Subject: Palletizing robots for pail filling lines

Dear design office,

We build end-of-line equipment for paint, adhesive and food factories. At the end of each line someone still lifts full pails from the conveyor to a lift table, all shift long. We want to replace that work with a four-axis palletizing robot on its own pedestal, with a two-jaw air gripper. We expect to fit 300 a year.

The robot must carry 10 kg, with the gripper on top of that, at 1.4 m from the waist axis to the tool flange. Pails are 255 to 270 mm in diameter where they are held, and must stay upright throughout. With the flange 1.1 m from the waist axis, the gripping height runs from 0.7 to 1.2 m above the floor. We need at least 150° of waist travel each way. Axis speeds are 160°/s at the waist, 140°/s at shoulder and elbow, and 225°/s at the flange.

The floor fixing must fit within 700 x 700 mm, and the complete machine must weigh no more than 300 kg. Some customers will fit their own tools, so the flange needs the threads, recess and dowel of ISO 9409-1-100-6-M8. The control cabinet is a separate order. It provides 220 V servo supplies, 24 V DC and air at 0.6 MPa.

The halls are indoors but dusty, and lines run two shifts. ISO 10218-1 applies. If power fails the arm must not fall; if air fails the pail must not drop. A waist, shoulder or elbow that overruns at full speed and load must be caught mechanically. Our customers' fitters will do the servicing with ordinary tools.

This is a mid-priced machine. Price counts, but a stopped line costs our customers more than a modest saving on the robot.

Kind regards,
Head of purchasing, packing lines

---

**A pail that must stay upright**

The pail hangs well ahead of the flange. The jaws need a beam beside the pail, not over it, so the pail's centre ends up about 0.38 m from the flange axis and 0.48 m from the wrist pivot. With 10 kg of pail, an estimated 7 kg of gripper and 9 kg of wrist, the moment about that pivot is 98 x 0.48 + 69 x 0.26 + 88 x 0.08, about 72 N m.

A driven wrist pitch axis would hold this with a fifth motor, reducer and brake at the worst place for weight. Two parallelograms hold it with steel rods: one behind the lower arm, one above the forearm, joined by a crank on the elbow axis. The flange then stays level whatever the controller does. I choose the rods.

The front rod's lever is shortest with the forearm 20° above level: 120 x sin 25° = 51 mm. The pull is 72 / 0.051 = 1.4 kN. I double it for braking, and the 13 mm thread relief sees 2,800 / 133 = 21 MPa. The 16 mm pins, bent by the pull 18 mm from their bosses, see 2,800 x 18 / 402 = 125 MPa; C45 yields above 300. Both rods are 20 mm C45 with M16 ball ends, one end left-handed, so turning a rod sets the level.

**Reach, height and the price at the shoulder**

The shoulder axis stands 170 mm ahead of the waist. The arms are 560 and 615 mm long, and the flange is 106 mm beyond the wrist pivot. With the elbow opened to its 146° limit the arms span 1,124 mm, so reach is 170 + 1,124 + 106 = 1,400 mm. A 768 mm pedestal puts the shoulder 1,226 mm above the floor, near the top of the gripping heights.

At full reach the shoulder holds 26 kg at 1.12 m (287 N m), the forearm with its drive (82), the lower arm (29) and the crank and rods (24): 422 N m. The elbow drive could sit in the turret and work through a push rod, which would take about 7 kg off the elbow and 38 N m off the shoulder. It would also add a third linkage with its own bearings. I keep the motor on the elbow and accept the load.

| Axis | Needs | Drive gives, rated / peak |
|---|---|---|
| Waist | about 80 kg m² to swing | 205 / 600 N m |
| Shoulder | 422 N m held | 410 / 1,020 N m |
| Elbow | 26 kg x 0.615 m plus forearm, 179 N m | 230 / 610 N m |
| Flange | about 2 kg m², no weight torque | 70 / 210 N m |

Waist and elbow use the same type of 750 W servo; the shoulder has 1.5 kW and the flange 400 W. The first three axes use cycloidal reducers, whose main bearings also carry the arm. The flange has a strain-wave unit with a crossed-roller bearing, because pail and gripper tilt it with about 47 N m. At 3,000 rpm the ratios of 110, 125, 126 and 80 give 164, 144, 143 and 225°/s.

**Twelve lines through a turning waist**

Eleven leads and an air tube must pass the waist. An outside loop would sweep the cell and catch on pails, so they run up the middle of a hollow reducer, inside a steel tube that keeps the grease out. Cable rated for ±180° a metre would need 0.94 m of free run for 170°. With ±360° cable, 0.47 m is enough. The turret has no such length, so a hanger reaches down into the hollow column and the run between clips is 550 mm: 170 / 0.55 = 309° a metre, or 331° if an overrun takes the waist to 182°. Above the waist the lines for elbow, wrist and gripper go through the hollow lower arm and forearm, with sleeved loops at the joints.

**When a move overruns**

At full stretch and speed the loaded waist holds ½ x 80 x 2.79² = 310 J. A fixed steel stop that gave 2 mm would see 155 kN on average. Instead a dog on the gear case strikes a 42CrMo4 block, which slides along a curved slot and squeezes a polyurethane buffer. It has 11° at 121 mm radius, or 23 mm. The drive can push on with 600 N m, which adds 115 J, so the mean force is about 18 kN and the peak is higher. Shoulder and elbow have buffers of their own, 1° outside their working ranges.

As they stand, the levelling rods must never take drive torque, so the wrist pivot has no hard stop. A cam on the wrist trips a safety switch 2° outside the forearm's range, which cuts the drives and drops the brakes.

**Holding a pail**

Each jaw runs on a size 20 rail and travels 35 mm. The right jaw closes to its cylinder's end at 0.35 MPa and is the datum. The left, at 0.2 MPa on a 40 mm bore, presses with 250 N. This suits 246 to 281 mm. Holding 98 N needs friction of 98 / (2 x 250) = 0.2, or 0.4 when braking doubles the load. Dry rubber pads should exceed that; wet pails are to be tested. The hooked finger tips close round the front of the pail. Even when open they are closer together than the pail is wide, so the gripper comes down over it from above. If only a tip bears, the carriage sees 250 x 0.35 = 88 N m against the 200 it may carry.

A non-return valve traps the air if the supply fails, and the valves close the jaws when their coils are off.

**What 300 a year pays for**

Sand castings suit this number: patterns are affordable, die-casting tools for arms this size are not, and welded arms would need straightening and much more machining. Base and turret are cast iron, where weight does little harm. Lower arm, forearm, crank, post and wrist are A356 aluminium. The castings have 1.5° of draft and 3 mm of stock on machined faces. The hollow arms' cores are carried through openings that later serve the harness, under glands and covers.

The pedestal is a 200 x 300 x 8 tube welded between laser-cut plates, and its top is faced after welding. For a tilting moment of 2,000 N m, about three times the static one, a foot bolt takes up to 2,000 / (1.41 x 0.29) = 4.9 kN, with the arm over a corner. The tube's right side has an opening of 130 x 380 mm for the waist harness. With 350 cm³ of section modulus left there, the same moment gives 6 MPa. The waist's stop twists the tube with 18 x 0.121 = 2.2 kN m, which puts 2,200 / (2 x 0.192) = 5.7 kN across the opening. If the wider strip beside it, 125 x 8 mm, took all of that, it would see 5,700 x 190 / 20,800 = 52 MPa. S235 yields at over four times as much, which leaves room for a peak of four times the mean. Covers and the connector box are laser-cut sheet. Gripper plates are 6061, mostly 15 mm thick. Motors, reducers, bearings, guides and pneumatics are bought.

**Building it and getting back in**

The waist is built first, with its harness, and lowered on to the pedestal with the hanger passing through a window in the top plate. Lower arm, forearm, crank, wrist and rods follow, then the gripper as a unit. The waist motor lifts out through a hatch under the turret lid. The harness's lower clips are reached through the opening in the column, which is closed with a sheet cover on a foam gasket once the waist is bolted down. Without it the robot would have to be lifted half a metre off its pedestal to change the harness. Grease plugs are reached with a hex key.

**Against the brief**

- 10 kg at 1.4 m, gripper extra: reach met at 1,400 mm, but with nothing in hand: the elbow is at its limit, and the flange about 1.1 m above the floor. Payload missed on rated torque: the shoulder is 3% over it there, though far below peak. Long holds at full stretch are to be tested for heat. The shoulder needs the next larger reducer and seats to suit; at about the same ratio its motor gives 4.8 x 125 x 0.8 = 480 N m.
- Upright pails: the linkage keeps the flange level. The pads hold a pail at one height only, so it must be gripped above its centre of mass, and its sway is to be tested.
- Gripping height 0.7 to 1.2 m with the flange at 1.1 m: met. The low end needs the forearm 60° below level, of 65° allowed. The fingers go no lower than about 0.54 m, so a pallet on the floor is out of reach.
- Waist travel: met, 170° each way where 150° is asked.
- Speeds: met by ratio at the motors' rated 3,000 rpm; the flange has nothing in hand.
- Pails of 255 to 270 mm: met by the jaws' travel; grip in braking is to be tested.
- Floor fixing: met, 600 x 600 mm within 700 x 700.
- Mass: met by estimate. I budgeted 238 kg; arm, gripper and pedestal add up to 149 + 7 + 108 = 264 kg of the 300 allowed. The larger shoulder reducer, the forearm's stops and the cylinder valves must fit into the other 36 kg.
- Flange: threads, 63 mm recess and dowel met. The outer rim is 112 mm, so a tool made to centre on the standard's larger rim must use the recess instead.
- Power failure: every motor has a spring-applied brake; holding is to be tested. Air failure: missed for a torn tube behind the non-return valve, whether in waist, arm or gripper, which would drop the pail. If the supply fails, the non-return valve holds the air; leak-down is to be tested.
- Overrun: buffers provided, to be tested at full load, above all the waist's, whose slot ends after 23 mm. The maker's force curve must first show that its buffer takes 425 J within that; otherwise buffer and slot have to grow. Missed for the forearm's tilt: where that leaves its range before a buffer is met, only the switch and the brakes stop it. The forearm needs buffered stops against the crank; rear rod, crank and post have to be worked out for the blow. Buffers and castings need inspection after such a stop.
- Supplies: met, with 220 V motors, 24 V brakes and valves, and a regulator for the 0.6 MPa air.
- ISO 10218-1: to be assessed with the cabinet.
- Dust: seals, gaskets and a felt ring are provided; to be tested. The bends of the connector box's floor leave gaps of up to 6 x 6 mm at its corners, which would let dust in. They are filled with sealant, and the box drains through an M16 plug with a sintered filter.
- Two shifts: the life of reducers and twisting cables is to be tested. Before release the reducers' hours, and the tilt on their main bearings, have to be worked out from the load cycle.
- Ordinary tools: met for routine work. Changing the waist harness is the weak spot. It is done in place, through the column's opening, but the upper clips are reached only by hand through the turret's hatch with the waist motor out, which is to be tried.
- Price: not costed; castings, machining and bought parts still have to be priced.

One limit remains for the user. The gripper's air tubes hang outside, so with this gripper the flange should be kept to about a quarter turn each way, although the bare axis turns 360°. A torn tube would drop the pail, so each cylinder needs a pilot-operated non-return valve at its closing port, with a hand release. The pilot lines from the opening side have to be laid out among the gripper's tubes.

The model below doesn't yet have the larger shoulder reducer, the forearm's stops against the crank or these cylinder valves. I won't release it without them.

design.py (build123d, millimetres) builds the pieces and their assembly, and ends with product, the parts list, where each made piece names the folder of its shop programs. Its other words: bodies: what moves as one, the first standing still; joins: how the copies of a body hold; joints: a tree, each at 0 in the pose drawn; flexible: thin and springy; stops: copies that meet at the end of a range; loops: pins that close a linkage; couples: gears, screws, belts and cables; followers: pushed along until they touch; cables: drawn only; order: each copy with the way it comes from, and how far; show: about six seconds of the product at work; stands: false if it is held, hung or bolted down; mounted: what a wall, door or bench holds; bends: pressed aside as the other moves; in_place: wound, tied or threaded where it sits; yearly: how many are made in a year; spec: the ratings, loads, sizes and flows of such a product; aside: pushed off its place meanwhile; drives: what moves each axis; tools: tool points with their payload; unit: two parts of one bought reducer or screw. Part 1 of 5:

FILE: design.py
"""Four-axis palletizing robot, 10 kg at 1.4 m, on a pedestal, with a two-jaw air gripper."""

import functools
import math
from typing import NamedTuple

from build123d import *


# ---------------------------------------------------------------- kinds of sizes

PITCH = {3: 0.5, 4: 0.7, 5: 0.8, 6: 1.0, 8: 1.25, 10: 1.5, 12: 1.75, 16: 2.0}
CLEAR = {3: 3.4, 4: 4.5, 5: 5.5, 6: 6.6, 8: 9, 10: 11, 16: 18}


class Holes(NamedTuple):
    """A pattern of holes below a face. kind: drill, sink, tap or ream; depth is that of the thread or the full diameter."""
    face: Plane
    spots: list
    d: float
    depth: float
    kind: str = "drill"
    through: bool = False
    fine: float = 0

    @property
    def pitch(self):
        return self.fine or PITCH.get(self.d, 0)

    @property
    def drill_d(self):
        return round(self.d - self.pitch + 0.01, 1) if self.kind == "tap" else self.d - 0.2 * (self.kind == "ream")

    @property
    def lead(self):
        """The seat of a large pin has a lead-in."""
        return LEAD * (self.kind == "ream" and self.d > 12)

    @property
    def full_depth(self):
        """A tool runs on past the far side of a through hole."""
        return self.depth + self.through * (2.5 * self.pitch if self.kind == "tap" else 0.5)

    @property
    def drill_depth(self):
        return self.full_depth + {"tap": (2 if self.through else 3) * self.pitch, "ream": 1}.get(self.kind, 0)

    def seats(self, lift=0.0):
        """Where screws stand whose heads bear this far above the face."""
        return [self.face.location * Pos(u, v, lift) for u, v in self.spots]


class Bore(NamedTuple):
    """A stepped bore below a face: (diameter, depth) or (diameter, depth, lead-in), the widest first."""
    face: Plane
    steps: list


class Groove(NamedTuple):
    """A ring groove in a face."""
    face: Plane
    inner: float
    outer: float
    depth: float


class Bar(NamedTuple):
    """A gripper plate: its outline and its holes."""
    outline: list
    holes: list


class Servo(NamedTuple):
    frame: float
    length: float
    flange: float
    spigot: float
    spigot_h: float
    circle: float
    screw: int
    shaft: float
    shaft_l: float
    key: float
    end_screw: int


class Reducer(NamedTuple):
    """A cycloidal reducer; lengths count from the carrier's output face."""
    carrier: float
    length: float
    case: float
    case_from: float
    case_to: float
    flange: float
    flange_from: float
    flange_to: float
    case_bolts: list
    case_screw: int
    carrier_bolts: list
    carrier_screw: int
    bore: float


def polar(radius, angle):
    return radius * math.cos(math.radians(angle)), radius * math.sin(math.radians(angle))


def swung(angle, u, v):
    """The point (u, v), turned about the origin."""
    return polar(math.hypot(u, v), angle + math.degrees(math.atan2(v, u)))


def ring(circle, count, start=0.0):
    return [polar(circle / 2, start + 360 * k / count) for k in range(count)]


def grid(du, dv, u=0.0, v=0.0):
    return [(u - du / 2, v - dv / 2), (u + du / 2, v - dv / 2), (u + du / 2, v + dv / 2), (u - du / 2, v + dv / 2)]


def oblong(u0, v0, u1, v1, r=0):
    return [(u0, v0, r), (u1, v0, r), (u1, v1, r), (u0, v1, r)]


def facing(way, x=0.0, y=0.0, z=0.0):
    """The plane through a point that looks along +X, -X, +Y, -Y, +Z or -Z."""
    normal = [(1 if way[0] == "+" else -1) * (axis == way[1]) for axis in "XYZ"]
    return Plane((x, y, z), x_dir=(0, 1, 0) if way[1] == "X" else (1, 0, 0), z_dir=normal)


# ---------------------------------------------------------------- sizes

DRAFT = 1.5  # of all castings
SLOPE = math.tan(math.radians(DRAFT))
STOCK = 3  # on cast faces that are machined
LEAD = 0.5  # lead-in chamfer
FIT = 0.03  # a pilot is this much under its bore
RUN = 0.06  # play where parts of a bought unit run in each other
SEAL_PRESS = 0.2  # a shaft seal's rubber jacket is this much over its bore
RING_SEAT = 1.5  # depth of a 2 mm O-ring's seat
MOTOR_CORD, MOTOR_GROOVE = 1.5, 1.15  # the O-ring under a motor's flange, and the depth of its groove, which lies outside the spigot's bore
DRILL_POINT = 140

# Skeleton
SHOULDER_OUT, SHOULDER_UP = 170, 458
LOWER_L, FORE_L = 560, 615
WRIST_OUT, WRIST_UP = 106, 40  # the pivot, from the J4 reducer's seat
LEAN, DROOP = 28, 24
FRONT_ARM = polar(120, 135)  # the crank's pins, (back, up)
REAR_ARM = polar(210, 25)
ROD_X = -114  # plane of both levelling rods
WAIST_RANGE, SHOULDER_RANGE, ELBOW_RANGE = [-170, 170], [LEAN - 35, LEAN + 80], [-108, 2]
DROOP_RANGE = [-20, 65]  # shoulder and elbow limit each other: the controller keeps the forearm this far below level

BUMPER_D, WAIST_BUMPER_L, SHOULDER_BUMPER_L, BUMPER_STUD, BUMPER_STUD_L = 40, 50, 30, 8, 10
ELBOW_BUMPER_D, ELBOW_BUMPER_L = 30, 30  # it has room to bulge between the arms
STOP_OVERRUN = 1
WAIST_STOPS, SHOULDER_STOPS, ELBOW_STOPS = [[low - STOP_OVERRUN, high + STOP_OVERRUN] for low, high in (WAIST_RANGE, SHOULDER_RANGE, ELBOW_RANGE)]
ZERO_D, ZERO_DEPTH = 6, 4  # zeroing holes: one pin through both at J2 and J3, a two-pin gauge at J1 and J4

# Bought drives
SERVO_130 = Servo(130, 135, 14, 110, 5, 145, 8, 22, 55, 6, 6)
SERVO_80 = Servo(80, 152, 8, 70, 3, 90, 5, 19, 35, 6, 6)
SERVO_60 = Servo(60, 152, 7, 50, 3, 70, 5, 14, 30, 5, 5)
RV_27C = Reducer(130, 57.5, 150, 8, 56, 181, 16, 40, ring(166, 12), 8, ring(100, 8, 22.5), 8, 50)
RV_42N = Reducer(118, 57, 132, 22, 64, 159, 32, 50, ring(147, 16), 6, ring(84, 9), 10, 24)
RV_25N = Reducer(94, 62, 110, 14, 60, 133, 24, 42, ring(123, 16, 11.25), 5, ring(66, 9), 8, 20)
WAVE_FLANGE, WAVE_FLANGE_T, WAVE_PILOT, WAVE_BODY, WAVE_BODY_L, WAVE_OUT, WAVE_L = 138, 14, 100, 115, 39, 80, 57
WAVE_BOLTS, WAVE_OUT_BOLTS = ring(125, 12, 15), ring(55, 8)  # size 32 unit
WAVE_OUT_TAPS = Holes(facing("-Z", z=-WAVE_L), WAVE_OUT_BOLTS, 10, 15, "tap")
CENTRE_GEAR_Z, GEAR_FLOOR, PLUG_H, END_CAP = 67, 9, 14, 4
SHOULDER_GEAR_L, ELBOW_GEAR_L = 131, 85  # from the motor's face
SPUR_MODULE, INPUT_TEETH, SPUR_TEETH, SPUR_FACE, RV_PINS = 1, 16, 50, 5, 40  # the shoulder reducer's first stage, and its ring of pins
CRANKSHAFT_ANGLES, CRANKSHAFT_R = (0, 120, 240), SPUR_MODULE * (INPUT_TEETH + SPUR_TEETH) / 2
MODULE, PINION_TEETH, GEAR_TEETH, BACKLASH = 1.5, 24, 72, 0.08
WAIST_MOTOR_ANGLE = 107
WAIST_MOTOR_AT = polar(MODULE * (PINION_TEETH + GEAR_TEETH) / 2, WAIST_MOTOR_ANGLE)
PINION_L, PINION_FACE, PINION_HUB, KEY_PROUD, KEYWAY_DEPTH = 31, 16, 30, 2.5, 2.8
SHAFT_SHOULDER = 2  # of a motor shaft, beyond its spigot
BEARING_D, BEARING_OUT, BEARING_W, CUP_W, BEARING_GAP = 20, 42, 15, 12, 19  # tapered rollers 32004, in pairs back to back
BEARING_SPAN = 2 * BEARING_W + BEARING_GAP
PIVOT_W, SEAL_D, SEAL_W, CAP_T = 64, 30, 7, 8  # a hub, its lip seals, and the cap that draws its cones together
CONE_SUNK = (PIVOT_W - BEARING_SPAN) / 2
CUP_SEAT = [(BEARING_OUT - 0.02, CONE_SUNK + BEARING_W, 1), (37, CONE_SUNK + BEARING_W + 4)]  # N7, and room for the cage
SPACER_WAY = (26, PIVOT_W + STOCK)  # keeps the inner spacer in line for the axle
CARRIER_RING, DECK_RING = 44, 84  # O-rings that keep grease from the carriers' bolt holes
GREASE_CIRCLE, GREASE_WAY = 76, 7  # where grease passes the waist reducer's carrier

# Pedestal
FLOOR_W, TOP_W, PLATE_T = 600, 350, 18
COLUMN_W, COLUMN_D, COLUMN_H, COLUMN_R = 200, 300, 732, 16
COLUMN_WALL, TOP_CUT_T, TOP_LAND = 8, 20, 270  # the top plate keeps its full thickness inside the robot's foot
VENTS = Holes(facing("+Z", z=TOP_CUT_T), grid(150, 180), CLEAR[6], TOP_CUT_T, through=True)  # of the weldment
FLOOR_DRAINS = Holes(facing("+Z", z=PLATE_T), VENTS.spots[::2], CLEAR[6], PLATE_T, through=True)  # inside the column; they also screw the plate to the table
ANCHORS = Holes(facing("+Z", z=PLATE_T), grid(555, 555), CLEAR[16], PLATE_T, through=True)
FOOT_SPOTS = grid(290, 290)
TOP_DOWELS = Holes(facing("+Z", z=PLATE_T), [(-118, -118), (118, 118)], 10, 12, "ream")  # locate the robot's foot
TOP_WINDOW = oblong(-42, -40, 42, 138, 15)  # the cable hanger and the harness reach through it into the column
COLLAR_D, COLLAR_H, COLLAR_BORE, COLLAR_FLOOR = 48, 18, 38, 3
# The waist harness is changed through a covered opening in the column's right side
COLUMN_WAY, COLUMN_COVER = oblong(-65, -190, 65, 190, 20), oblong(-83, -208, 83, 208, 10)
COLUMN_TAPS = Holes(facing("+X", COLUMN_W / 2, 40, 495), grid(148, 398) + grid(148, 133), 4, COLUMN_WALL, "tap", True)

# Base: z = 0 under the foot
BASE_H, BASE_R, BASE_ROOM = 168, 157, 146
FOOT_T, FOOT_HALF, FOOT_R, FOOT_PAD, NOTCH_W, NOTCH_AT = 28, 172, 172, 110, 44, 159
DECK_LOW, DECK_TOP, DECK_FLAT, CARRIER_Z = 36, 55, 173, 50
BOSS_Y, BOSS_HALF, BOSS_TOP = 158, 96, 160
BASE_GATE = facing("-X", -FOOT_HALF + 0.5, 137, 4)
FOOT_SEAT = 26
FOOT_HOLES = Holes(facing("+Z", z=FOOT_SEAT), FOOT_SPOTS, CLEAR[16], FOOT_SEAT, through=True)
FOOT_SPOTFACES = [Bore(facing("+Z", x, y, FOOT_T), [(50, FOOT_T - FOOT_SEAT)]) for x, y in FOOT_SPOTS]
FOOT_DOWELS = Holes(facing("-Z"), [(x, -y) for x, y in TOP_DOWELS.spots], TOP_DOWELS.d, 14, "ream")
SLEEVE_D, SLEEVE_PILOT, SLEEVE_BORE, SLEEVE_L, SLEEVE_FLANGE, SLEEVE_FLANGE_T = 40, 42, 35, 122, 70, 4
SLEEVE_PILOT_R, SLEEVE_PILOT_L, SLEEVE_MOUTH_R = (SLEEVE_PILOT - FIT) / 2, 11, 6
SLEEVE_PROFILE = [(SLEEVE_FLANGE / 2, -SLEEVE_FLANGE_T), (SLEEVE_FLANGE / 2, 0), (SLEEVE_PILOT_R, 0), (SLEEVE_PILOT_R, SLEEVE_PILOT_L), (SLEEVE_D / 2, SLEEVE_PILOT_L + 2),
                  (SLEEVE_D / 2, SLEEVE_L - 3), (SLEEVE_D / 2 - 1, SLEEVE_L)]
SLEEVE_INSIDE = [(SLEEVE_BORE / 2 + 1, SLEEVE_L), (SLEEVE_BORE / 2, SLEEVE_L - 3), (SLEEVE_BORE / 2, -SLEEVE_FLANGE_T, SLEEVE_MOUTH_R)]
DECK_SEAT = Bore(facing("+Z", z=DECK_TOP), [(RV_27C.carrier, DECK_TOP - CARRIER_Z, LEAD), (DECK_RING + 4, DECK_TOP - CARRIER_Z + RING_SEAT), (SLEEVE_PILOT, DECK_TOP - DECK_LOW)])
SLEEVE_SEAT = Bore(facing("-Z", z=DECK_LOW), [(SLEEVE_PILOT + 5.4, RING_SEAT)])
DECK_BOLTS = Holes(facing("-Z", z=DECK_LOW), RV_27C.carrier_bolts, CLEAR[8], CARRIER_Z - DECK_LOW, through=True)
SLEEVE_TAPS = Holes(facing("-Z", z=DECK_LOW), ring(58, 4, 45), 4, 8, "tap")
SLEEVE_BOLTS = Holes(facing("-Z", z=-SLEEVE_FLANGE_T), SLEEVE_TAPS.spots, CLEAR[4], SLEEVE_FLANGE_T, through=True)
NOTCH_ANGLES, NOTCH_SEAT = (0, 180, 270), oblong(NOTCH_AT, -NOTCH_W / 2, FOOT_R + 10, NOTCH_W / 2, 6.5)  # the notches' backs are milled, as seats for the screws' heads
NOTCH_TAPS = [Holes(facing(way, x * NOTCH_AT, y * NOTCH_AT, 15), [(0, 0)], 6, NOTCH_AT - BASE_ROOM, "tap", True) for way, x, y in (("-Y", 0, -1), ("+X", 1, 0), ("-X", -1, 0))]
DECK_DRAINS = Holes(facing("+Z", z=52), [polar(118, angle) for angle in (15, 55, 125, 165, 195, 345)], 6.6, 11, through=True)  # they also screw the casting to the mill
# Spent grease leaves the bottom of the waist reducer by a sump under its carrier and a drilling to a plug on the base's left
SUMP = Groove(facing("+Z", z=CARRIER_Z - RING_SEAT), GREASE_CIRCLE - 6, GREASE_CIRCLE + 6, 7.5)
WAIST_DRAIN = Holes(facing("-X", -BASE_R, 0, 42.5), [(0, 0)], 10, 13, "tap")
DRAIN_WAY, DRAIN_RIB_W = Holes(WAIST_DRAIN.face, [(0, 0)], WAIST_DRAIN.drill_d, BASE_R - SUMP.outer / 2 + 1), 22
HARNESS_D, CLIP_T, CLIP_W = 26, 2, 12  # the twelve lines through the waist, packed tight, and their clips
CLIP_EAR = {24: 10, 26: 12}  # from a clip's bore to its screw, by its size
CLIP_ASIDE, CLIP_OFF = HARNESS_D / 2 + CLIP_EAR[HARNESS_D], HARNESS_D / 2 + CLIP_T  # the middle of a clip's loop, from its screw and from its seat
HANGER_TAPS = Holes(facing("-Z", 0, 72, DECK_LOW), [(-23, 0), (23, 0), (0, 22)], 4, 9, "tap")  # the first two in bosses of their own
BASE_ZERO = Holes(facing("-X", 3 - BASE_R, 0, BASE_H - 8), [(0, 0)], ZERO_D, ZERO_DEPTH)
DUST_RING = (2 * BASE_ROOM, 310, 2)  # bore, diameter, thickness
DECK_WINDOW = oblong(-45, 88, 45, 134, 15)  # cable way

# Waist stop: a dog on the gear case meets the nose of a block, which gives way along a curved slot in the deck and squeezes a buffer against a cast abutment.
# The block's x points from the waist's axis to the front, and z = 0 is its sole
DOG_W, DOG_R, DOG_Z = 22, 121, 100
TRACK = Plane((0, 0, DECK_TOP), x_dir=(0, -1, 0), z_dir=(0, 0, 1))
TRACK_UNDER = Plane((0, 0, DECK_LOW), x_dir=TRACK.x_dir, z_dir=(0, 0, -1))
TRACK_R, BLOCK_IN, BLOCK_OUT, BLOCK_H, NOSE_H, NOSE_ROOT = 121, 104, 140, 41, 18, 3
TRACK_SLOT, TRACK_FLAT, TRACK_PAD_ANGLE = (TRACK_R, 21, 16.5), (111, 26, 63), 30  # radius, angle each way, width
BUMPER_ANGLE, BUMPER_Z, ABUTMENT_L = 32, 21, 45
SOLE_SHANK, SOLE_SHANK_L, SOLE_THREAD, SOLE_THREAD_L, SOLE_ANGLE, SOLE_PLAY = 16, 25, 12, 18, 10, 0.5  # shoulder screws, ISO 7379
BLOCK_SWING = TRACK_SLOT[1] - SOLE_ANGLE
SOLE_SINKS = Holes(facing("-Z"), [polar(TRACK_R, side * SOLE_ANGLE) for side in (-1, 1)], SOLE_SHANK, SOLE_SHANK_L - SOLE_PLAY - DECK_TOP + DECK_LOW, "sink")
SOLE_TAPS = Holes(SOLE_SINKS.face, SOLE_SINKS.spots, SOLE_THREAD, SOLE_SINKS.depth + SOLE_THREAD_L + 3, "tap")
BLOCK_TAPS = [Holes(Plane((*swung(side * BUMPER_ANGLE, TRACK_R, -side * WAIST_BUMPER_L / 2), BUMPER_Z), x_dir=(0, 0, 1), z_dir=polar(1, side * (BUMPER_ANGLE + 90))), [(0, 0)], BUMPER_STUD, BUMPER_STUD_L + 2, "tap")
              for side in (-1, 1)]

# Connector box: z = 0 at half its height, y = 0 on the base's boss
SHEET, BEND_R = 2, 2
BOX_W, BOX_L, BOX_H, BOX_Z, BOX_LIP = 200, 152, 132, 96, 20
LIP_FROM, LIP_RELIEF, LIP_NOTCH = 27, 3, 6  # reliefs of the floor's bends
BOX_WINDOW = oblong(-60, -36, 60, 36, 12)
BOX_FACE = facing("+Y", y=BOSS_Y, z=BOX_Z)
BOX_TAPS = Holes(BOX_FACE, grid(160, 100), 5, 10, "tap")
EARTH_TAP = Holes(BOX_FACE, [(-72, 0)], 5, 10, "tap")
CLINCH_D = 5.4  # hole of an M4 self-clinching nut
BOX_SIDE_SCREWS = [(13, -26), (13, 26)]  # (y, z)
BOX_LID_SCREWS = [(85, -BOX_H / 2 + 12), (85, BOX_H / 2 - 13)]
BOX_REAR_SCREWS = [(-60, BOX_H / 2 - 12), (60, BOX_H / 2 - 12)]  # (x, down)
BOX_RIM, BRIDGE_Y, BRIDGE_L, BOX_SEAL_W = BOX_H / 2 - SHEET, BOX_LID_SCREWS[1][0], 80, 12  # the lid's seat, its bridge and its gasket
BOX_TOP_SCREWS = grid(90, BRIDGE_L - 20, 0, BRIDGE_Y)
LEADS_D, HARNESS_Y = 24, 66  # the clip on the floor holds the eleven leads without the air tube
HARNESS_SCREW = (-LEADS_D / 2 - CLIP_EAR[LEADS_D], HARNESS_Y)
BOX_DRAIN_AT, BOX_DRAIN_D = (-70, 45), 16
SOCKETS_AT, SOCKET_CUT, SOCKET_SCREWS = [(-60, 0), (60, 0)], (35, 66), grid(83, 32)  # size 10B, upright, with room for the hoods' levers
SOCKET_T, SOCKET_BACK, AIR_INLET_D, REGULATOR_L, CHECK_L = 5, 14, 16, 42, 30
G18, G18_PITCH = 9.7, 0.907  # G1/8 air ports
INLET_PORT = Holes(facing("-Z", z=-16), [(0, 0)], G18, 5, "tap", True, G18_PITCH)
REGULATOR_PORT = INLET_PORT._replace(face=facing("+Z", z=REGULATOR_L))
BOARD_W, BOARD_L, BOARD_T, BOARD_AT, BOARD_HOLES = 56, 80, 1.6, (56, 78), grid(48, 72)
STANDOFF_D, STANDOFF_L, BOARD_PLUG_X, BOARD_PLUGS = 4.2, 8, -18, (-21, -7, 7, 21)
CELL_X, CELL_PEGS, CELL_PEG_D = 11, [(6, 23.25), (-6, -23.25)], 2.64  # AA cell holder

# Turret: z = 0 under the skirt
TURRET_Z = BASE_H + DUST_RING[2]
J2 = (-SHOULDER_OUT, SHOULDER_UP - TURRET_Z)
SKIRT_R, DRUM_R, DRUM_H, TURRET_WALL, ROOF_T = 160, 155, 90, 10, 13
POT_Z = CARRIER_Z + RV_27C.flange_to - TURRET_Z  # the gear case under the turret
WELL_Z, JOINT_Z, JOINT_T, JOINT_R, JOINT_PILOT, JOINT_LAND = -18, -23, 14, 142, 248, 246  # its motor seat and its flange
BARREL_R, BARREL_LEFT, CARRIER_X, WEB_X, MOTOR_X = 90, -60, -40, -20, 28
HOOD_LEFT, HOOD_RIGHT, HOOD_BACK, HOOD_TOP, HOOD_LOW, HOOD_STEP = -80, 78, 190, 153, 131, 120
TOWER_ROOM = [(-35, 68, 5), (49, 68, 5), (28, 188, 5), (-32, 188, 5)]  # the core's section, (x, z)
HOOD_KNEE, HOOD_HOLLOW = 3, 9  # radii of the step
GROMMET_D, DUCT_GROMMET_D, DUCT_PLATE_T = 22, 27, 4
HOOD_SLANT = HOOD_TOP - HOOD_LOW  # at 45 degrees
HATCH = [(-62.5, 12, 8.5), (20.5, 12, 26), (20.5, 112, 8.5), (-62.5, 112, 8.5)]  # the waist motor lifts out through it
LID_SEAT, LID_WALL_H = facing("+Z", z=HOOD_TOP), 66
LID_LANDS = [oblong(-86, 2.5, 31, 128, 8.5), oblong(10, 76.5, 84, 128, 8.5), oblong(48.5, 42, 84, 100, 8.5)]  # milled round the tower's cheek
DUCT_Y, DUCT_W, DUCT_END, DUCT_TOP = -50, 84, -210, 130
DUCT_MOUTH = facing("+Z", -174, DUCT_Y, DUCT_TOP)
STOP_PAD_X, POST_X = 165, -80
WAIST_SEAT = Bore(facing("-Z", z=POT_Z), [(RV_27C.case, 20, 1), (118, 45), (64.98, 52, LEAD), (62, 57, LEAD), (55, 68)])  # the 6810 bearing in N7, a relief, and the lip seal's seat
WAIST_SEAL_D, WAIST_SEAL_SUNK = WAIST_SEAT.steps[-1][0], 2  # the seal goes in last, from above: until then an anvil reaches the bearing's inner ring through its seat
WAIST_TAPS = Holes(WAIST_SEAT.face, RV_27C.case_bolts, 8, 13, "tap")
CASE_GATE = facing("+X", JOINT_R + 2.5, 0, JOINT_Z + STOCK)
CASE_PILOT_R = JOINT_PILOT / 2 - 0.1
CASE_PROFILE = [(CASE_PILOT_R - LEAD, WELL_Z), (CASE_PILOT_R, WELL_Z - LEAD), (CASE_PILOT_R, JOINT_Z), (JOINT_R, JOINT_Z), (JOINT_R, JOINT_Z - JOINT_T - 2 * STOCK)]
JOINT_SEAT = Bore(facing("-Z", z=JOINT_Z), [(JOINT_PILOT, 34, 1)])
JOINT_TAPS = Holes(JOINT_SEAT.face, ring(266, 12, 15), 8, 14, "tap")
JOINT_BOLTS = Holes(facing("-Z", z=JOINT_Z - JOINT_T), JOINT_TAPS.spots, CLEAR[8], JOINT_T, through=True)
JOINT_DOWEL = Holes(JOINT_SEAT.face, [(133, 0)], 8, 12, "ream")
JOINT_PIN = Holes(facing("+Z", z=JOINT_Z), JOINT_DOWEL.spots, 8, 9, "ream")
WAIST_FILLER = Holes(facing("+Z", z=WELL_Z), [(-48, 19)], 8, 21, "tap", True)  # grease goes in under the hatch
TURRET_CLIP_TAP = Holes(facing("+Z", -58, 19, WELL_Z), [(0, 0)], 4, 8, "tap")  # holds the whole harness, under the hatch
# A bell mouth on the gear case keeps the harness off the standing sleeve's rim; z = 0 on its seat
BUSH_D, BUSH_PILOT_L, BUSH_H, BUSH_THROAT, BUSH_MOUTH_R, BUSH_FLANGE, BUSH_FLANGE_T, BUSH_FLAT = 54, 1.5, 18, 33, 8, 88, 5, 27.5
BUSH_RECESS, BUSH_RECESS_H = SLEEVE_D + 2, DECK_LOW + SLEEVE_L - TURRET_Z - WELL_Z + 1
BUSH_OUTSIDE = [(BUSH_D / 2, BUSH_H, 2), (BUSH_D / 2, BUSH_FLANGE_T), (BUSH_FLANGE / 2, BUSH_FLANGE_T), (BUSH_FLANGE / 2, 0), (WAIST_SEAL_D / 2 - 0.1, 0), (WAIST_SEAL_D / 2 - 0.1, -BUSH_PILOT_L)]
BUSH_INSIDE = [(BUSH_RECESS / 2, -BUSH_PILOT_L), (BUSH_RECESS / 2, BUSH_RECESS_H), (BUSH_THROAT / 2, BUSH_RECESS_H, 2), (BUSH_THROAT / 2, BUSH_H, BUSH_MOUTH_R)]
BUSH_TAPS = Holes(WAIST_FILLER.face, [polar(38, angle) for angle in (0, 180, 270)], 4, 8, "tap")
BUSH_BOLTS = Holes(facing("+Z", z=BUSH_FLANGE_T), BUSH_TAPS.spots, CLEAR[4], BUSH_FLANGE_T, through=True)
# The harness twists between two clips on the waist's axis: one on a bracket over the bush, one on a hanger that reaches from the deck down into the column.
# The bracket's z = 0 is on the gear case, the hanger's is the base's
TWIST_L, STRAP_T, STRAP_R = 550, 5, 5  # free length between these clips; plate and bend radius of bracket and hanger
STRAP_PLAY = 0.3  # their feet are set against the flanges of bush and sleeve
BRACKET_H, BRACKET_ARM, BRACKET_TIP, BRACKET_END, BRACKET_TOE = 36, 16, -10, 80, -25
BRACKET_TAPS = Holes(WAIST_FILLER.face, [(54, -5), (72, -17)], 4, 9, "tap")
UPPER_CLIP_TAP = Holes(facing("-Y", CLIP_ASIDE, CLIP_OFF, BRACKET_H - BRACKET_ARM / 2), [(0, 0)], 4, STRAP_T, "tap", True)
HANGER_W, HANGER_FOOT, HANGER_TONGUE, HANGER_CLIP_IN, HANGER_TAB = 64, 62, 22, 24, 34
DROP_Y, DECK_CLIP_DOWN = 114, 30  # the harness comes down through the deck's window; its first clip lies below the base's foot, where a driver reaches it
LOWER_CLIP_Z = TURRET_Z + WELL_Z + UPPER_CLIP_TAP.face.origin.Z - CLIP_W - TWIST_L
HANGER_BACK, HANGER_STEP = DROP_Y - CLIP_OFF, LOWER_CLIP_Z + HANGER_CLIP_IN
LOWER_CLIP_TAP = UPPER_CLIP_TAP._replace(face=facing("-Y", CLIP_ASIDE, CLIP_OFF, LOWER_CLIP_Z))
DECK_CLIP_TAPS = Holes(facing("+Y", CLIP_ASIDE, HANGER_BACK), [(0, DECK_CLIP_DOWN), (0, STRAP_T - HANGER_STEP - HANGER_CLIP_IN)], 4, STRAP_T, "tap", True)
TURRET_ZERO = Holes(facing("-X", 0.2 - SKIRT_R, 0, 7), [(0, 0)], ZERO_D, ZERO_DEPTH)
SHOULDER_STOP_R, SHOULDER_STOP_X, SHOULDER_LUGS = 112, -46, {-1: -28, 1: 155}  # the buffers' lugs at the rear and the front end of the range, by their angle above the rear
SHOULDER_LUG_ROOTS, SHOULDER_LUG_R, SHOULDER_LUG_LEFT, SHOULDER_LUG_L = (58, 42), 134, -60, 62
SHOULDER_LUG_TAPS = [Holes(Plane(Vector(SHOULDER_STOP_X, *J2) + (0, *polar(SHOULDER_STOP_R, angle)), x_dir=(1, 0, 0), z_dir=(0, *polar(1, angle - side * 90))), [(0, 0)], BUMPER_STUD, BUMPER_STUD_L + 2, "tap")
                     for side, angle in SHOULDER_LUGS.items()]
SHOULDER_ZERO_R = 104
BARREL_ZERO = Holes(facing("-X", SHOULDER_LUG_LEFT, *J2), [polar(SHOULDER_ZERO_R, -167)], ZERO_D, SHOULDER_LUG_L, through=True)
WELL_SEAT = Bore(facing("+Z", *WAIST_MOTOR_AT, WELL_Z), [(SERVO_80.spigot, 4, 0.3), (44, 42.5)])
WELL_GROOVE = Groove(WELL_SEAT.face, SERVO_80.spigot + 3, SERVO_80.spigot + 7, MOTOR_GROOVE)
WELL_TAPS = Holes(WELL_SEAT.face, ring(SERVO_80.circle, 4, 45), 5, 10, "tap")
SHOULDER_SEAT = Bore(facing("-X", BARREL_LEFT, *J2), [(RV_42N.carrier, CARRIER_X - BARREL_LEFT, 1), (CARRIER_RING + 4, CARRIER_X - BARREL_LEFT + RING_SEAT)])
SHOULDER_MOTOR_SEAT = Bore(facing("+X", MOTOR_X, *J2), [(SERVO_130.spigot, 8, LEAD), (106, MOTOR_X - WEB_X), (50, MOTOR_X - WEB_X + 8, LEAD), (40, MOTOR_X - CARRIER_X)])
SHOULDER_FLAT = [(-96, -96, 96), (160, -96, 31.5), (160, 130, 31.5), (-96, 130, 31.5)]  # about J2
SHOULDER_BOLTS = Holes(facing("+X", WEB_X, *J2), RV_42N.carrier_bolts, CLEAR[10], WEB_X - CARRIER_X, through=True)
SHOULDER_MOTOR_TAPS = Holes(SHOULDER_MOTOR_SEAT.face, ring(SERVO_130.circle, 4, 45), 8, 19, "tap")
STOP_PAD_TAPS = Holes(facing("+X", STOP_PAD_X, 0, 14), [(-16, 0), (16, 0)], 8, 12, "tap")
HOOD_SIDE_TAPS = Holes(facing("+X", HOOD_RIGHT - 2), [(72, 107), (84, 133)], 6, 13, "tap", True)
POST_TAPS = Holes(facing("-X", POST_X, 56, 121), grid(52, 28), 8, 17, "tap", True)
POST_FLAT = oblong(-44, -32, 44, 30, 10)
POST_DOWELS = Holes(POST_TAPS.face, [(-30, 0), (30, 0)], 8, 12, "ream")
LID_TAPS = [Holes(LID_SEAT, [(-70, 12), (-70, 104), (21, 13), (26.5, 83), (62, 66), (65, 107)], 4, 8, "tap"), Holes(facing("+Z", z=HOOD_LOW), [(-65, 172), (62, 172)], 4, 8, "tap")]
LID_WAY = Holes(LID_SEAT, [(42, 97)], 22, ROOF_T, through=True)
HOOD_DRAINS = [Holes(face, [(-40, y), (40, y)], 6.6, ROOF_T, through=True) for face, y in ((LID_TAPS[1].face, 168), (facing("-Z"), -168))]  # in line, they also screw the casting to the mill
LID_OUTLINE = [(-77, 4, 3), (29.5, 4, 7), (29.5, 78, 2), (50, 78, 2), (50, 54, 2), (73, 54, 3), (73, 185, 14), (-77, 185, 14)]
GASKET_FREE, GASKET_T = 3, 2  # closed-cell foam, as cut and as squeezed
DUCT_TAPS = Holes(DUCT_MOUTH, grid(52, 60), 4, 8, "tap")

# Lower arm: x from J2 to J3, z along the axes as the product's x
LOWER_LEFT, LOWER_RIGHT, LOWER_PARTING, HUB_LEFT, ARM_WALL = -126, -72, -99, -117, 7
LOWER_HUB, LOWER_TOP = 86, 54
LOWER_OUTLINE = [(0, 0, LOWER_HUB), (220, -61, 0, 1500), (LOWER_L, 0, LOWER_TOP), (220, 61, 0, 1500)]
LOWER_ROOM = [(100, -18, 12), (144, -63, 12), (220, -54, 1200), (498, -48, 12), (498, -12, 12), (456, -12, 8), (456, 49, 12), (220, 54, 1500), (100, 68, 12)]
LOWER_GATE = facing("-X", -LOWER_HUB - 0.5, 0, LOWER_PARTING)
HUB_SEAT = Bore(facing("+Z", z=LOWER_RIGHT), [(RV_42N.flange + 1, 18), (RV_42N.case, 35, 1), (24, 39)])
HUB_TAPS = Holes(facing("+Z", z=CARRIER_X - RV_42N.flange_to), RV_42N.case_bolts, 6, 14, "tap")
HUB_PLUGS = Holes(facing("-Z", z=HUB_LEFT), [(-45, 0), (45, 0)], 8, 13, "tap", True)  # grease
ELBOW_X, STUB_X = -80, -100
TOP_SEAT = Bore(facing("+Z", LOWER_L, 0, LOWER_RIGHT), [(RV_25N.carrier, LOWER_RIGHT - ELBOW_X, 1), (CARRIER_RING + 4, LOWER_RIGHT - ELBOW_X + RING_SEAT)])
STUB_SEAT = Bore(facing("-Z", LOWER_L, 0, LOWER_LEFT), [(86, STUB_X - LOWER_LEFT, 1)])
TOP_BOLTS = Holes(facing("+Z", LOWER_L, 0, ELBOW_X), RV_25N.carrier_bolts, CLEAR[8], ELBOW_X - STUB_X, through=True)
ARM_FACE = facing("+Z", z=LOWER_RIGHT - 1)  # as cast
EAR_IN, EAR_OUT, EAR_TOP = 94, 137, SHOULDER_STOP_X + BUMPER_D / 2  # the ear that meets the shoulder's buffers
EAR_WEB = [(-14, -70), (32, -145, 12), (102, -117, 50), (158, -58), (130, -30), (60, -30)]
HUB_ZERO = Holes(ARM_FACE, [polar(SHOULDER_ZERO_R, 36)], ZERO_D, 2 * ZERO_DEPTH)
# Elbow stop: a dog swings between two lugs of the forearm. The front lug carries the buffer that meets the dog, and the dog the one that meets the rear lug
ELBOW_STOP_R, ELBOW_STOP_X, ELBOW_MEETS = 88, -51, (153, 193)  # where the front and the rear buffer strike, by their angle about J3
ELBOW_LUGS = [90 - LEAN - DROOP + angle - stop for angle, stop in zip(ELBOW_MEETS, ELBOW_STOPS[::-1])]  # the same places in the forearm
FRONT_LUG_TAP, ELBOW_DOG_TAP = [Holes(Plane(Vector(x, 0, ELBOW_STOP_X) + swung(angle, ELBOW_STOP_R, -ELBOW_BUMPER_L), x_dir=polar(1, angle), z_dir=(*polar(1, angle + 90), slope)),
                                      [(0, 0)], BUMPER_STUD, BUMPER_STUD_L + 2, "tap") for x, angle, slope in ((0, ELBOW_LUGS[0], -SLOPE), (LOWER_L, ELBOW_MEETS[1], SLOPE))]
ELBOW_DOG_FRONT, ELBOW_DOG_CREST, ELBOW_DOG_REAR = (72, 105), polar(112, 165), (108, 66)  # the ends of its flanks, out from J3, and the crest between them
ELBOW_DOG_TOP, STOP_BLEND, ELBOW_ZERO_R = -35, 5, 82
TOP_ZERO = Holes(facing("+Z", LOWER_L, 0, ELBOW_DOG_TOP), [polar(ELBOW_ZERO_R, 163)], ZERO_D, 2 * ZERO_DEPTH)
INDEX_OUTLINE, INDEX_T = oblong(-8, -17, 8, 17, 2), 8
INDEX_TAPS = Holes(facing("+Z", 132, -27, ARM_FACE.origin.Z), [(0, -8), (0, 8)], 4, ARM_WALL, "tap", True)
INDEX_HOLES = Holes(facing("+Z", z=INDEX_T), INDEX_TAPS.spots, CLEAR[4], INDEX_T, through=True)
PAD_H, GLAND_W, GLAND_WAY, GLAND_SCREWS = 2, 48, 34, grid(37, 37)
GLAND_T, GLAND_L, GLAND_STUD, CONDUIT_D, ELBOW_R = 5, 34, 11, 22, 34
GLAND_TAP = Holes(facing("+Z", z=GLAND_T), [(0, 0)], 32, GLAND_T, "tap", True, 1.5)  # M32 x 1.5, EN 60423
COVER_L, COVER_W, COVER_SCREWS = 110, 50, [(-45, 0), (45, 0)]
LOWER_INLET = facing("-Z", 135, 0, LOWER_LEFT - PAD_H)
LOWER_OUTLET = facing("+Z", 392, 0, LOWER_RIGHT + PAD_H)
LOWER_COVER = facing("-Z", 380, 0, LOWER_LEFT - PAD_H)

# Forearm: -x from J3 to the wrist, y up, z as the product's x
FORE_HALF, FORE_HUB, FORE_END, FORE_END_HALF, FORE_WALL = 30, 68, 33, PIVOT_W / 2, 5
FORE_OUTLINE = [(0, 0, FORE_HUB), (-250, 68, 0, 600), (-395, 46, 0, 900), (-FORE_L, 0, FORE_END), (-420, -17, 0, 1200), (-200, -32, 0, 800)]
FORE_ROOM = [(-70, -50, 10), (-70, 63, 10), (-250, 63, 600), (-395, 41, 900), (-540, 32, 10), (-540, -22, 10), (-420, -12, 1200), (-200, -27, 800)]
CASE_X, ELBOW_MOTOR_X = ELBOW_X + RV_25N.flange_to, 15
FORE_GATE = facing("+X", 103, -31)  # on the rear stop lug
ELBOW_SEAT = Bore(facing("-Z", z=CASE_X), [(RV_25N.case, 22, 1)])
ELBOW_TAPS = Holes(ELBOW_SEAT.face, RV_25N.case_bolts, 5, 14, "tap")
ELBOW_RECESS = oblong(-42, -42, 42, 42, 8.5)
ELBOW_MOTOR_SEAT = Bore(facing("+Z", z=ELBOW_MOTOR_X), [(SERVO_80.spigot, 5, LEAD), (42, 13, LEAD), (36, 22)])
ELBOW_MOTOR_TAPS = Holes(ELBOW_MOTOR_SEAT.face, ring(SERVO_80.circle, 4, 45), 5, 10, "tap")
ELBOW_PLUGS = [Holes(facing("+Y", 0, FORE_HUB, -10), [(0, 0)], 8, 23, "tap", True), Holes(facing("-Y", 0, -FORE_HUB, -10), [(0, 0)], 8, 23, "tap", True)]
LUG_HOLE = Holes(facing("+Z", -46, -78, 7), [(0, 0)], 9, 14, through=True)
CLAMP_HOLE = Holes(facing("+Z", -580, 22, FORE_HALF), [(0, 0)], 6.6, 2 * FORE_HALF, through=True)  # screws the casting to the mill
FORE_INLET = facing("+Z", -90, -15, FORE_HALF + PAD_H)
MOTOR_WAY = Holes(facing("+Z", -58, 20, FORE_HALF), [(0, 0)], 18, FORE_WALL, through=True)  # to the elbow motor's plugs
FORE_OUTLET = facing("+Z", -505, 7, FORE_HALF + PAD_H)
OUTLET_COVER, OUTLET_SCREWS = [(-44, -30, 5), (72, -20, 5), (72, 27, 5), (-44, 24, 5)], [(54, -14), (54, 19)]
OUTLET_SLOT = oblong(0, -12, 46, 12, 8)  # under that cover
FORE_COVER = facing("-Z", -297, 16, -FORE_HALF - PAD_H)
PIVOT_SEAT, PIVOT_LEFT_SEAT = Bore(facing("+Z", -FORE_L, 0, FORE_END_HALF), CUP_SEAT), Bore(facing("-Z", -FORE_L, 0, -FORE_END_HALF), [*CUP_SEAT, SPACER_WAY])
ELBOW_LUG_H = 68  # the elbow stop's lugs, drawn out from J3 and across their flanks
FRONT_LUG = [(26, 0, 3), (26, -12, 3), (55, -33, 6), (107, -38, 24), (107, 0, 3)]
FRONT_LUG_BACKING, FRONT_LUG_WALL = oblong(-116, 4, -50, 80, 12), 18  # the wall is thicker under it
REAR_LUG = [(30, -48, 5), (72, -53, 10), (104, -13, 16), (104, 16, 18), (70, 45, 8), (30, 40, 5)]  # with the ear of the hub on which it stands
FORE_ZERO = Holes(facing("-Z", z=-FORE_HALF), [polar(ELBOW_ZERO_R, 52)], ZERO_D, FORE_HALF, through=True)
# The levelling linkage bears no stop: a cam on the wrist trips a switch in the stop circuit just outside the forearm's range of droop
LIMIT_AT, LIMIT_BODY, LIMIT_T = 69, oblong(-6, -15, 34, 15, 2), 18  # its screws from the pivot, and its body about them
ROLLER_AT, ROLLER_D, LIMIT_TRIP, LIMIT_STROKE, LIMIT_OVERRUN = 46, 10, 2, 5.5, 2
LIMIT_TAPS = Holes(facing("-Z", LIMIT_AT - FORE_L, 0, -FORE_HALF), [(0, -10), (0, 10)], 4, 9, "tap")
LIMIT_WAY = Holes(facing("-Z", -455, 8, -FORE_HALF), [(0, 0)], 10, FORE_WALL, through=True)
TIE_X, TIE_W, TIE_T, BUNDLE_D, BEAM_TIE_X = -235, 3.6, 1, 19, 80
WYE_L, WYE_PITCH, WYE_GRIP = 40, 14, 16
VALVE_FACE = Plane((-478, 46, -4), x_dir=(0, 0, 1), z_dir=(0, 1, 0))
VALVE_TAPS = Holes(VALVE_FACE, [(-13, -10.5), (10, -10.5)], 4, 12, "tap", True)
VALVE_T, VALVE_W, FITTING_H, FITTING_L = 22, 35, 12, 24
VALVE_OUTLETS = Holes(facing("-Y", 0, -VALVE_W / 2, VALVE_T / 2), [(-2, 0), (22, 0)], G18, 5, "tap", True, G18_PITCH)
VALVE_INLET = Holes(facing("+Y", 0, VALVE_W / 2, VALVE_T / 2), [(4, 0)], G18, 5, "tap", True, G18_PITCH)
VALVE_EXHAUSTS = VALVE_INLET._replace(spots=[(-14, 0), (22, 0)])

# Levelling linkage: x back, y up, z as the product's x
PIN_D, BALL_W, PIN_SPACER, BOSS_T, PIN_SINK = 16, 21, 7.5, 32, 11
BOSS_OFF = BALL_W / 2 + PIN_SPACER
PIN_L = BALL_W + PIN_SPACER + BOSS_T - PIN_SINK - 1
ROD_D, ROD_THREAD, ROD_END_L, ROD_ENGAGED = 20, 38, 64, 22
ROD_FLATS, ROD_FLAT_L, ROD_FLAT_AT = 17, 40, 68  # for a spanner, this far from the rod's end
ROD_HALF = FORE_L / 2 - ROD_END_L + ROD_ENGAGED
REAR_ROD_HALF = LOWER_L / 2 - ROD_END_L + ROD_ENGAGED
ROD_END_TAP = Holes(facing("+X", ROD_END_L), [(0, 0)], 16, 28, "tap")
PIN_R, JOURNAL_R = (PIN_D - FIT) / 2, (BEARING_D - 0.01) / 2
PIN_PROFILE = [(PIN_R - 1, 0), (PIN_R, 1), (PIN_R, PIN_L - 1), (PIN_R - 1, PIN_L)]
PIN_TAPS = [Holes(face, [(0, 0)], 8, 18, "tap") for face in (facing("+Z", z=PIN_L), facing("-Z"))]
END_WASHER_T = 4  # DIN 6340
PIN_SPACER_SIZES = (16.5, 22, PIN_SPACER)  # bore, diameter, length
INNER_SPACER = (20.5, 25.5, BEARING_GAP)  # faced to suit its pair of bearings, for 0.02 of preload
PIVOT_CAP = (8.5, SEAL_D, CAP_T)
CRANK_MID, CRANK_WEB, CRANK_HUB, CRANK_OUT, CRANK_BOSS = -154, 16, 30, -185, 21
CRANK_IN = CRANK_OUT + PIVOT_W
CRANK_OUTLINE = [(0, 0, 22), (*REAR_ARM, 18), (34, 122.5, 0, 460), (*FRONT_ARM, 18)]
CRANK_RIM_W, CRANK_RIM_T = 6, 20  # the bead along its arched back
CRANK_WINDOWS = [[(-14, 20, 5), (-14, 96, 7), (-82, 88, 9)], [(4, 12, 12), (104, 58, 12), (104, 93, 14), (4, 97, 7)]]
CRANK_SEAT, CRANK_INNER_SEAT = Bore(facing("-Z", z=CRANK_OUT), CUP_SEAT), Bore(facing("+Z", z=CRANK_IN), [*CUP_SEAT, SPACER_WAY])
CRANK_GATE = facing("+X", REAR_ARM[0] + CRANK_BOSS + 0.5, REAR_ARM[1], CRANK_MID)
STUB_FLANGE_T, STUB_NECK = 10, SEAL_D
STUB_SHOULDER = STUB_X - CRANK_IN + CONE_SUNK
STUB_L, STUB_R = STUB_SHOULDER + BEARING_SPAN - 1, (STUB_SEAT.steps[0][0] - FIT) / 2
STUB_PROFILE = [(STUB_R - LEAD, 0), (STUB_R, LEAD), (STUB_R, STUB_FLANGE_T - LEAD), (STUB_R - LEAD, STUB_FLANGE_T), (STUB_NECK / 2 + 3, STUB_FLANGE_T), (STUB_NECK / 2, STUB_FLANGE_T + 3),
                (STUB_NECK / 2, STUB_SHOULDER), (JOURNAL_R, STUB_SHOULDER), (JOURNAL_R, STUB_L - 1), (JOURNAL_R - 1, STUB_L)]
STUB_BOLTS = Holes(facing("-Z"), RV_25N.carrier_bolts, CLEAR[8], STUB_FLANGE_T, through=True)
STUB_TAP = Holes(facing("+Z", z=STUB_L), [(0, 0)], 8, 17, "tap")
POST_FOOT = (POST_TAPS.face.origin.Y - J2[0], POST_TAPS.face.origin.Z - J2[1])
POST_LEFT = ROD_X + BOSS_OFF
POST_SEAT, POST_BOSS = facing("+Z", *POST_FOOT, POST_X), facing("+Z", *REAR_ARM, POST_LEFT + BOSS_T)
POST_GATE = facing("+X", POST_FOOT[0] + 40.5, POST_FOOT[1], (POST_LEFT + POST_X) / 2)

POST_BOLTS = Holes(facing("-Z", *POST_FOOT, POST_LEFT), POST_TAPS.spots, CLEAR[8], POST_X - POST_LEFT, through=True)
POST_PINS = POST_DOWELS._replace(face=POST_SEAT)

# Wrist: z = 0 on the reducer's seat
WRIST_R, WRIST_H, WRIST_PARTING, WRIST_MOTOR_Z = 70, 30, 24, 34
CHEEK_IN, CHEEK_OUT, CHEEK_TIP = 34, 50, 166
FORK_PLAY, HORN_TOP = 0.5, 88  # beside the right cheek; height of the left one
# The left cheek's edge is the limit switch's cam: an arc about the pivot that runs out each way along a tangent to a peak
CAM_R, CAM_PEAK, CAM_MID = 40, 46, sum(DROOP_RANGE) / 2
CAM_ARC = DROOP_RANGE[1] + LIMIT_OVERRUN - CAM_MID - math.degrees(math.acos((CAM_R + ROLLER_D / 2) / (ROLLER_AT + LIMIT_TRIP)))
CAM_LOW, CAM_HIGH = [polar(CAM_PEAK, CAM_MID + side * (CAM_ARC + math.degrees(math.acos(CAM_R / CAM_PEAK)))) for side in (-1, 1)]
CAM_FACE, CAM_T = facing("+X", -CHEEK_OUT - STOCK, WRIST_OUT, WRIST_UP), CHEEK_OUT - CHEEK_IN + 2 * STOCK
CAM_CUT = [(-44, CAM_HIGH[1], 8.5), (*CAM_HIGH, 3), (*polar(CAM_R / math.cos(math.radians(CAM_ARC)), CAM_MID), CAM_R), (*CAM_LOW, 3), (CAM_LOW[0] - 18, CAM_LOW[1] - 18, 8.5),
           (42, -63, 8.5), (68, -37, 8.5), (68, 68, 8.5), (-44, 68, 8.5)]
WRIST_ZERO = Holes(facing("+Y", 0, WRIST_R - 0.4, 12), [(0, 0)], ZERO_D, ZERO_DEPTH)
LUG_AT = (WRIST_OUT + FRONT_ARM[0], WRIST_UP + FRONT_ARM[1])
WAVE_SEAT = Bore(facing("-Z"), [(WAVE_PILOT, 6, LEAD), (40, WRIST_MOTOR_Z)])
WAVE_TAPS = Holes(WAVE_SEAT.face, WAVE_BOLTS, 6, 13, "tap")
WRIST_MOTOR_SEAT = Bore(facing("+Z", z=WRIST_MOTOR_Z), [(SERVO_60.spigot, 4, 0.3)])
WRIST_GROOVE = Groove(WRIST_MOTOR_SEAT.face, SERVO_60.spigot + 3, SERVO_60.spigot + 7, MOTOR_GROOVE)
WRIST_MOTOR_TAPS = Holes(WRIST_MOTOR_SEAT.face, ring(SERVO_60.circle, 4), 5, 15, "tap")
AXLE_HOLE = Holes(facing("+X", CHEEK_OUT, WRIST_OUT, WRIST_UP), [(0, 0)], BEARING_D, 2 * CHEEK_OUT + STOCK, "ream", True)
AXLE_HEAD, AXLE_TIP, AXLE_END = 25, 1 - CHEEK_OUT, CHEEK_OUT + 8
AXLE_HEAD_HOLE, AXLE_HEAD_R = AXLE_HOLE._replace(d=AXLE_HEAD, depth=CHEEK_OUT - CHEEK_IN + STOCK), (AXLE_HEAD - 0.01) / 2
AXLE_TAP = Holes(facing("-Z", z=AXLE_TIP), [(0, 0)], 8, 17, "tap")  # its screw clamps spacers and cones between the head and the left cheek
CAP_SEAT = Bore(facing("-X", -CHEEK_OUT - STOCK, WRIST_OUT, WRIST_UP), [(SEAL_D + 2, STOCK)])
AXLE_PROFILE = [(JOURNAL_R - 1, AXLE_TIP), (JOURNAL_R, AXLE_TIP + 1), (JOURNAL_R, CHEEK_IN), (AXLE_HEAD_R - 0.3, CHEEK_IN), (AXLE_HEAD_R, CHEEK_IN + 0.3),
                (AXLE_HEAD_R, AXLE_END - 1), (AXLE_HEAD_R - 1, AXLE_END)]
SIDE_SPACER = (20.1, SEAL_D, CHEEK_IN - BEARING_SPAN / 2)  # a seal's lip runs on it and holds it in line for the axle
CHEEK_FLAT = [(-56, -46, 39.9), (80, -46), (80, 34), (-56, 34, 39.9)]  # about the axle
KEEPER_T, KEEPER_FLAT = 4, 7
KEEPER_SLOT = (CHEEK_OUT - 0.7, CHEEK_OUT + KEEPER_T + 0.7)  # the keeper only stops the axle from turning
FORK = oblong(-CHEEK_IN, WRIST_R + 0.5, CHEEK_IN + FORK_PLAY, 190, 10.5)
WRIST_GATE = facing("-Y", 0, 1 - WRIST_R, WRIST_PARTING)
KEEPER_OUTLINE = oblong(-42, -29, 6, -KEEPER_FLAT - 0.1, 2)
KEEPER_TAPS = Holes(AXLE_HOLE.face, grid(21, 9, -24, -18), 4, 8, "tap")

# Tool flange, with the threads, dowel hole and recess of ISO 9409-1-100-6-M8: z = 0 on its tool face
FLANGE_Z, FLANGE_D, FLANGE_H = -79, 117, 39
ISO_CIRCLE, ISO_RECESS, ISO_STEP, FLANGE_RIM = 100, 63, 6, 112
RIM_PLAY = 0.08  # e7 in the adapter's H8, which takes up the scatter of the dowel holes' places
RIM_R = (FLANGE_RIM - RIM_PLAY) / 2
FLANGE_PROFILE = [(RIM_R - LEAD, 0), (RIM_R, LEAD), (RIM_R, ISO_STEP), (FLANGE_D / 2 - LEAD, ISO_STEP), (FLANGE_D / 2, ISO_STEP + LEAD), (FLANGE_D / 2, FLANGE_H - LEAD), (FLANGE_D / 2 - LEAD, FLANGE_H)]
FLANGE_CUP = Bore(facing("+Z", z=FLANGE_H), [(WAVE_OUT, FLANGE_H + FLANGE_Z + WAVE_L, LEAD), (20, FLANGE_H)])
FLANGE_RECESS = Bore(facing("-Z"), [(ISO_RECESS, ISO_STEP, LEAD)])
ISO_TAPS = Holes(facing("-Z"), ring(ISO_CIRCLE, 6, 30), 8, 17, "tap")
ISO_DOWEL = Holes(facing("-Z"), [polar(ISO_CIRCLE / 2, 60)], 8, 10, "ream")
FLANGE_SINKS = Holes(facing("-Z"), WAVE_OUT_BOLTS, 17, 16, "sink")
FLANGE_BOLTS = Holes(FLANGE_SINKS.face, WAVE_OUT_BOLTS, CLEAR[10], -WAVE_L - FLANGE_Z, through=True)
FLANGE_ZERO = Holes(facing("+Y", 0, FLANGE_D / 2, FLANGE_H - 7), [(0, 0)], ZERO_D, ZERO_DEPTH)

# Gripper: z = 0 on top of the beam, y = 0 along its middle
BAR_T, BAR_W, BEAM_L, BEAM_OUT = 15, 60, 460, 107
ADAPTER_T, NECK_W, NECK_FLARE, NECK_R = 20, 100, 12, 58  # the neck plate's round end is flush with the adapter
END_H, CYLINDER_Z, MIDDLE_H, DAMPER_Z, DAMPER_Y, DAMPER_TIP = 78, -66, 50, -53, 14, 88
RAIL_L, RAIL_H, RAIL_FLOOR, GUIDE_H = 200, 17.5, 9, 30  # HGR20 rail with HGH20CA carriages
RAIL_SECTION = [(side * u, v) for side in (1, -1) for u, v in [(10, 0), (10, 6), (7.5, 8.5), (7.5, 11), (10, 13.5), (10, 16), (8.5, RAIL_H)][::side]]
RAIL_X, RAIL_SPOTS = 110, [(-60, 0), (0, 0), (60, 0)]
# Shoulders carry the jaws' moment: a groove for the rails, a channel for each carriage, a rib beside each finger
RAIL_SINK, CHANNEL_H, RIB_W, RIB_H = 1.5, 3, 8, 4
RAIL_Z = RAIL_SINK - BAR_T
CHANNEL_W = 44.2  # takes the widest HGH20CA, 44 +-0.1
RAIL_GROOVE, CHANNEL = oblong(-216, -10.025, 216, 10.025, 5.5), oblong(-55, -CHANNEL_W / 2, 55, CHANNEL_W / 2, 8.5)
CARRIAGE_TAPS = Holes(facing("+Z", z=GUIDE_H), grid(36, 32), 5, 6, "tap")
SLIDER_L, SLIDER_X, SLIDER_LEG = 90, 161, 16
SLIDER_T = BAR_T + RAIL_SINK + CHANNEL_H
FINGER_BACK, FINGER_FACE, FINGER_PLAY = SLIDER_L / 2 - SLIDER_LEG, -16, 0.3
STROKE, DAMPER_STROKE = 35, 10  # the cylinder's own end stops the jaw, with 3 mm of the damper's stroke left
DAMPER_NOSE, PLUNGER_D, PLUNGER_HEAD, PLUNGER_BACK = DAMPER_TIP - 20, 3, 8, DAMPER_TIP - 32
PAD_T, LONG_PAD, TIP_PAD, FINGER_BEND, FINGER_HOOK = 3, 160, 58, -319, 41
CYLINDER_W, CYLINDER_L, CYLINDER_BORE, CYLINDER_ROD, CYLINDER_SPOTS, PISTON_BACK, PISTON_T = 52, 98, 40, 16, grid(40, 40), 85, 14
CYLINDER_TAPS = Holes(facing("-Z"), CYLINDER_SPOTS, 6, 14, "tap")
CYLINDER_PORTS = Holes(facing("+Y", y=CYLINDER_W / 2 + 5), [(0, -11), (0, -88)], G18, 5, "tap", True, G18_PITCH)
ROD_NOSE = SLIDER_X + SLIDER_L / 2 - BEAM_L / 2
END_X = (BEAM_L - BAR_T) / 2
TOP, UNDER = facing("+Z", z=BAR_T), facing("-Z")
PAIR, NECK_SPOTS = [(0, -20), (0, 20)], grid(70, 40)
END_SPOTS = [(side * END_X, v) for side in (-1, 1) for _, v in PAIR]
EDGE_TAPS = Holes(facing("+Y", z=BAR_T / 2), [(v, 0) for _, v in PAIR], 6, 15, "tap")
ADAPTER_SEAT = Bore(facing("+Z", z=ADAPTER_T + ISO_STEP - 0.5), [(FLANGE_RIM, ISO_STEP - 0.5, LEAD), (ISO_RECESS, ADAPTER_T + ISO_STEP - 0.5)])
ADAPTER_HOLES = [Holes(UNDER, ISO_TAPS.spots, CLEAR[8], ADAPTER_T, through=True), Holes(UNDER, ISO_DOWEL.spots, 8, ADAPTER_T, "ream", True)]


def through(spots, d, kind="drill", fine=0):
    return Holes(TOP, spots, d, BAR_T, kind, True, fine)


NECK_PLATE = Bar([(side * u, v, r) for side in (1, -1) for u, v, r in [(NECK_W / 2, -BEAM_OUT - BAR_W / 2, 0), (NECK_W / 2 + NECK_FLARE, FLANGE_D / 2, NECK_R)][::side]],
                 [through(ISO_TAPS.spots + [(u, v - BEAM_OUT) for u, v in NECK_SPOTS], CLEAR[8]), Holes(TOP, [(u, -v) for u, v in ISO_DOWEL.spots], 8, 7, "ream"), Holes(TOP, [(u, v - BEAM_OUT) for u, v in NECK_SPOTS], 15, 8.5, "sink")])
BEAM = Bar(oblong(-BEAM_L / 2, -BAR_W / 2, BEAM_L / 2, BAR_W / 2),
           [through(NECK_SPOTS, 8, "tap"), through([(side * RAIL_X + u, 0) for side in (-1, 1) for u, _ in RAIL_SPOTS], 5, "tap"), through(END_SPOTS + PAIR, CLEAR[6]), Holes(TOP, END_SPOTS, 11, 3, "sink"), Holes(TOP, PAIR, 11, 6.5, "sink")])
END_PLATE = Bar(oblong(-BAR_W / 2, -END_H, BAR_W / 2, 0),
                [through([(0, CYLINDER_Z + BAR_T)], CYLINDER_ROD + 2), through([(u, v + CYLINDER_Z + BAR_T) for u, v in CYLINDER_SPOTS], CLEAR[6]), EDGE_TAPS])
MIDDLE_PLATE = Bar(oblong(-BAR_W / 2, -MIDDLE_H, BAR_W / 2, 0), [through([(side * DAMPER_Y, DAMPER_Z + BAR_T) for side in (-1, 1)], 12, "tap", 1), EDGE_TAPS])
FINGER_SEAT, RIB_TOP, CARRIAGE_GRIP = facing("+Z", z=SLIDER_T), facing("+Z", z=SLIDER_T + RIB_H), 11
SLIDER = Bar(oblong(-SLIDER_L / 2, -BAR_W / 2, SLIDER_L / 2, BAR_W / 2),
             [Holes(RIB_TOP, CARRIAGE_TAPS.spots, CLEAR[5], SLIDER_T + RIB_H, through=True), Holes(RIB_TOP, CARRIAGE_TAPS.spots, 10, SLIDER_T + RIB_H - CHANNEL_H - CARRIAGE_GRIP, "sink"),
              Holes(FINGER_SEAT, PAIR, 8, SLIDER_T, "tap", True)])
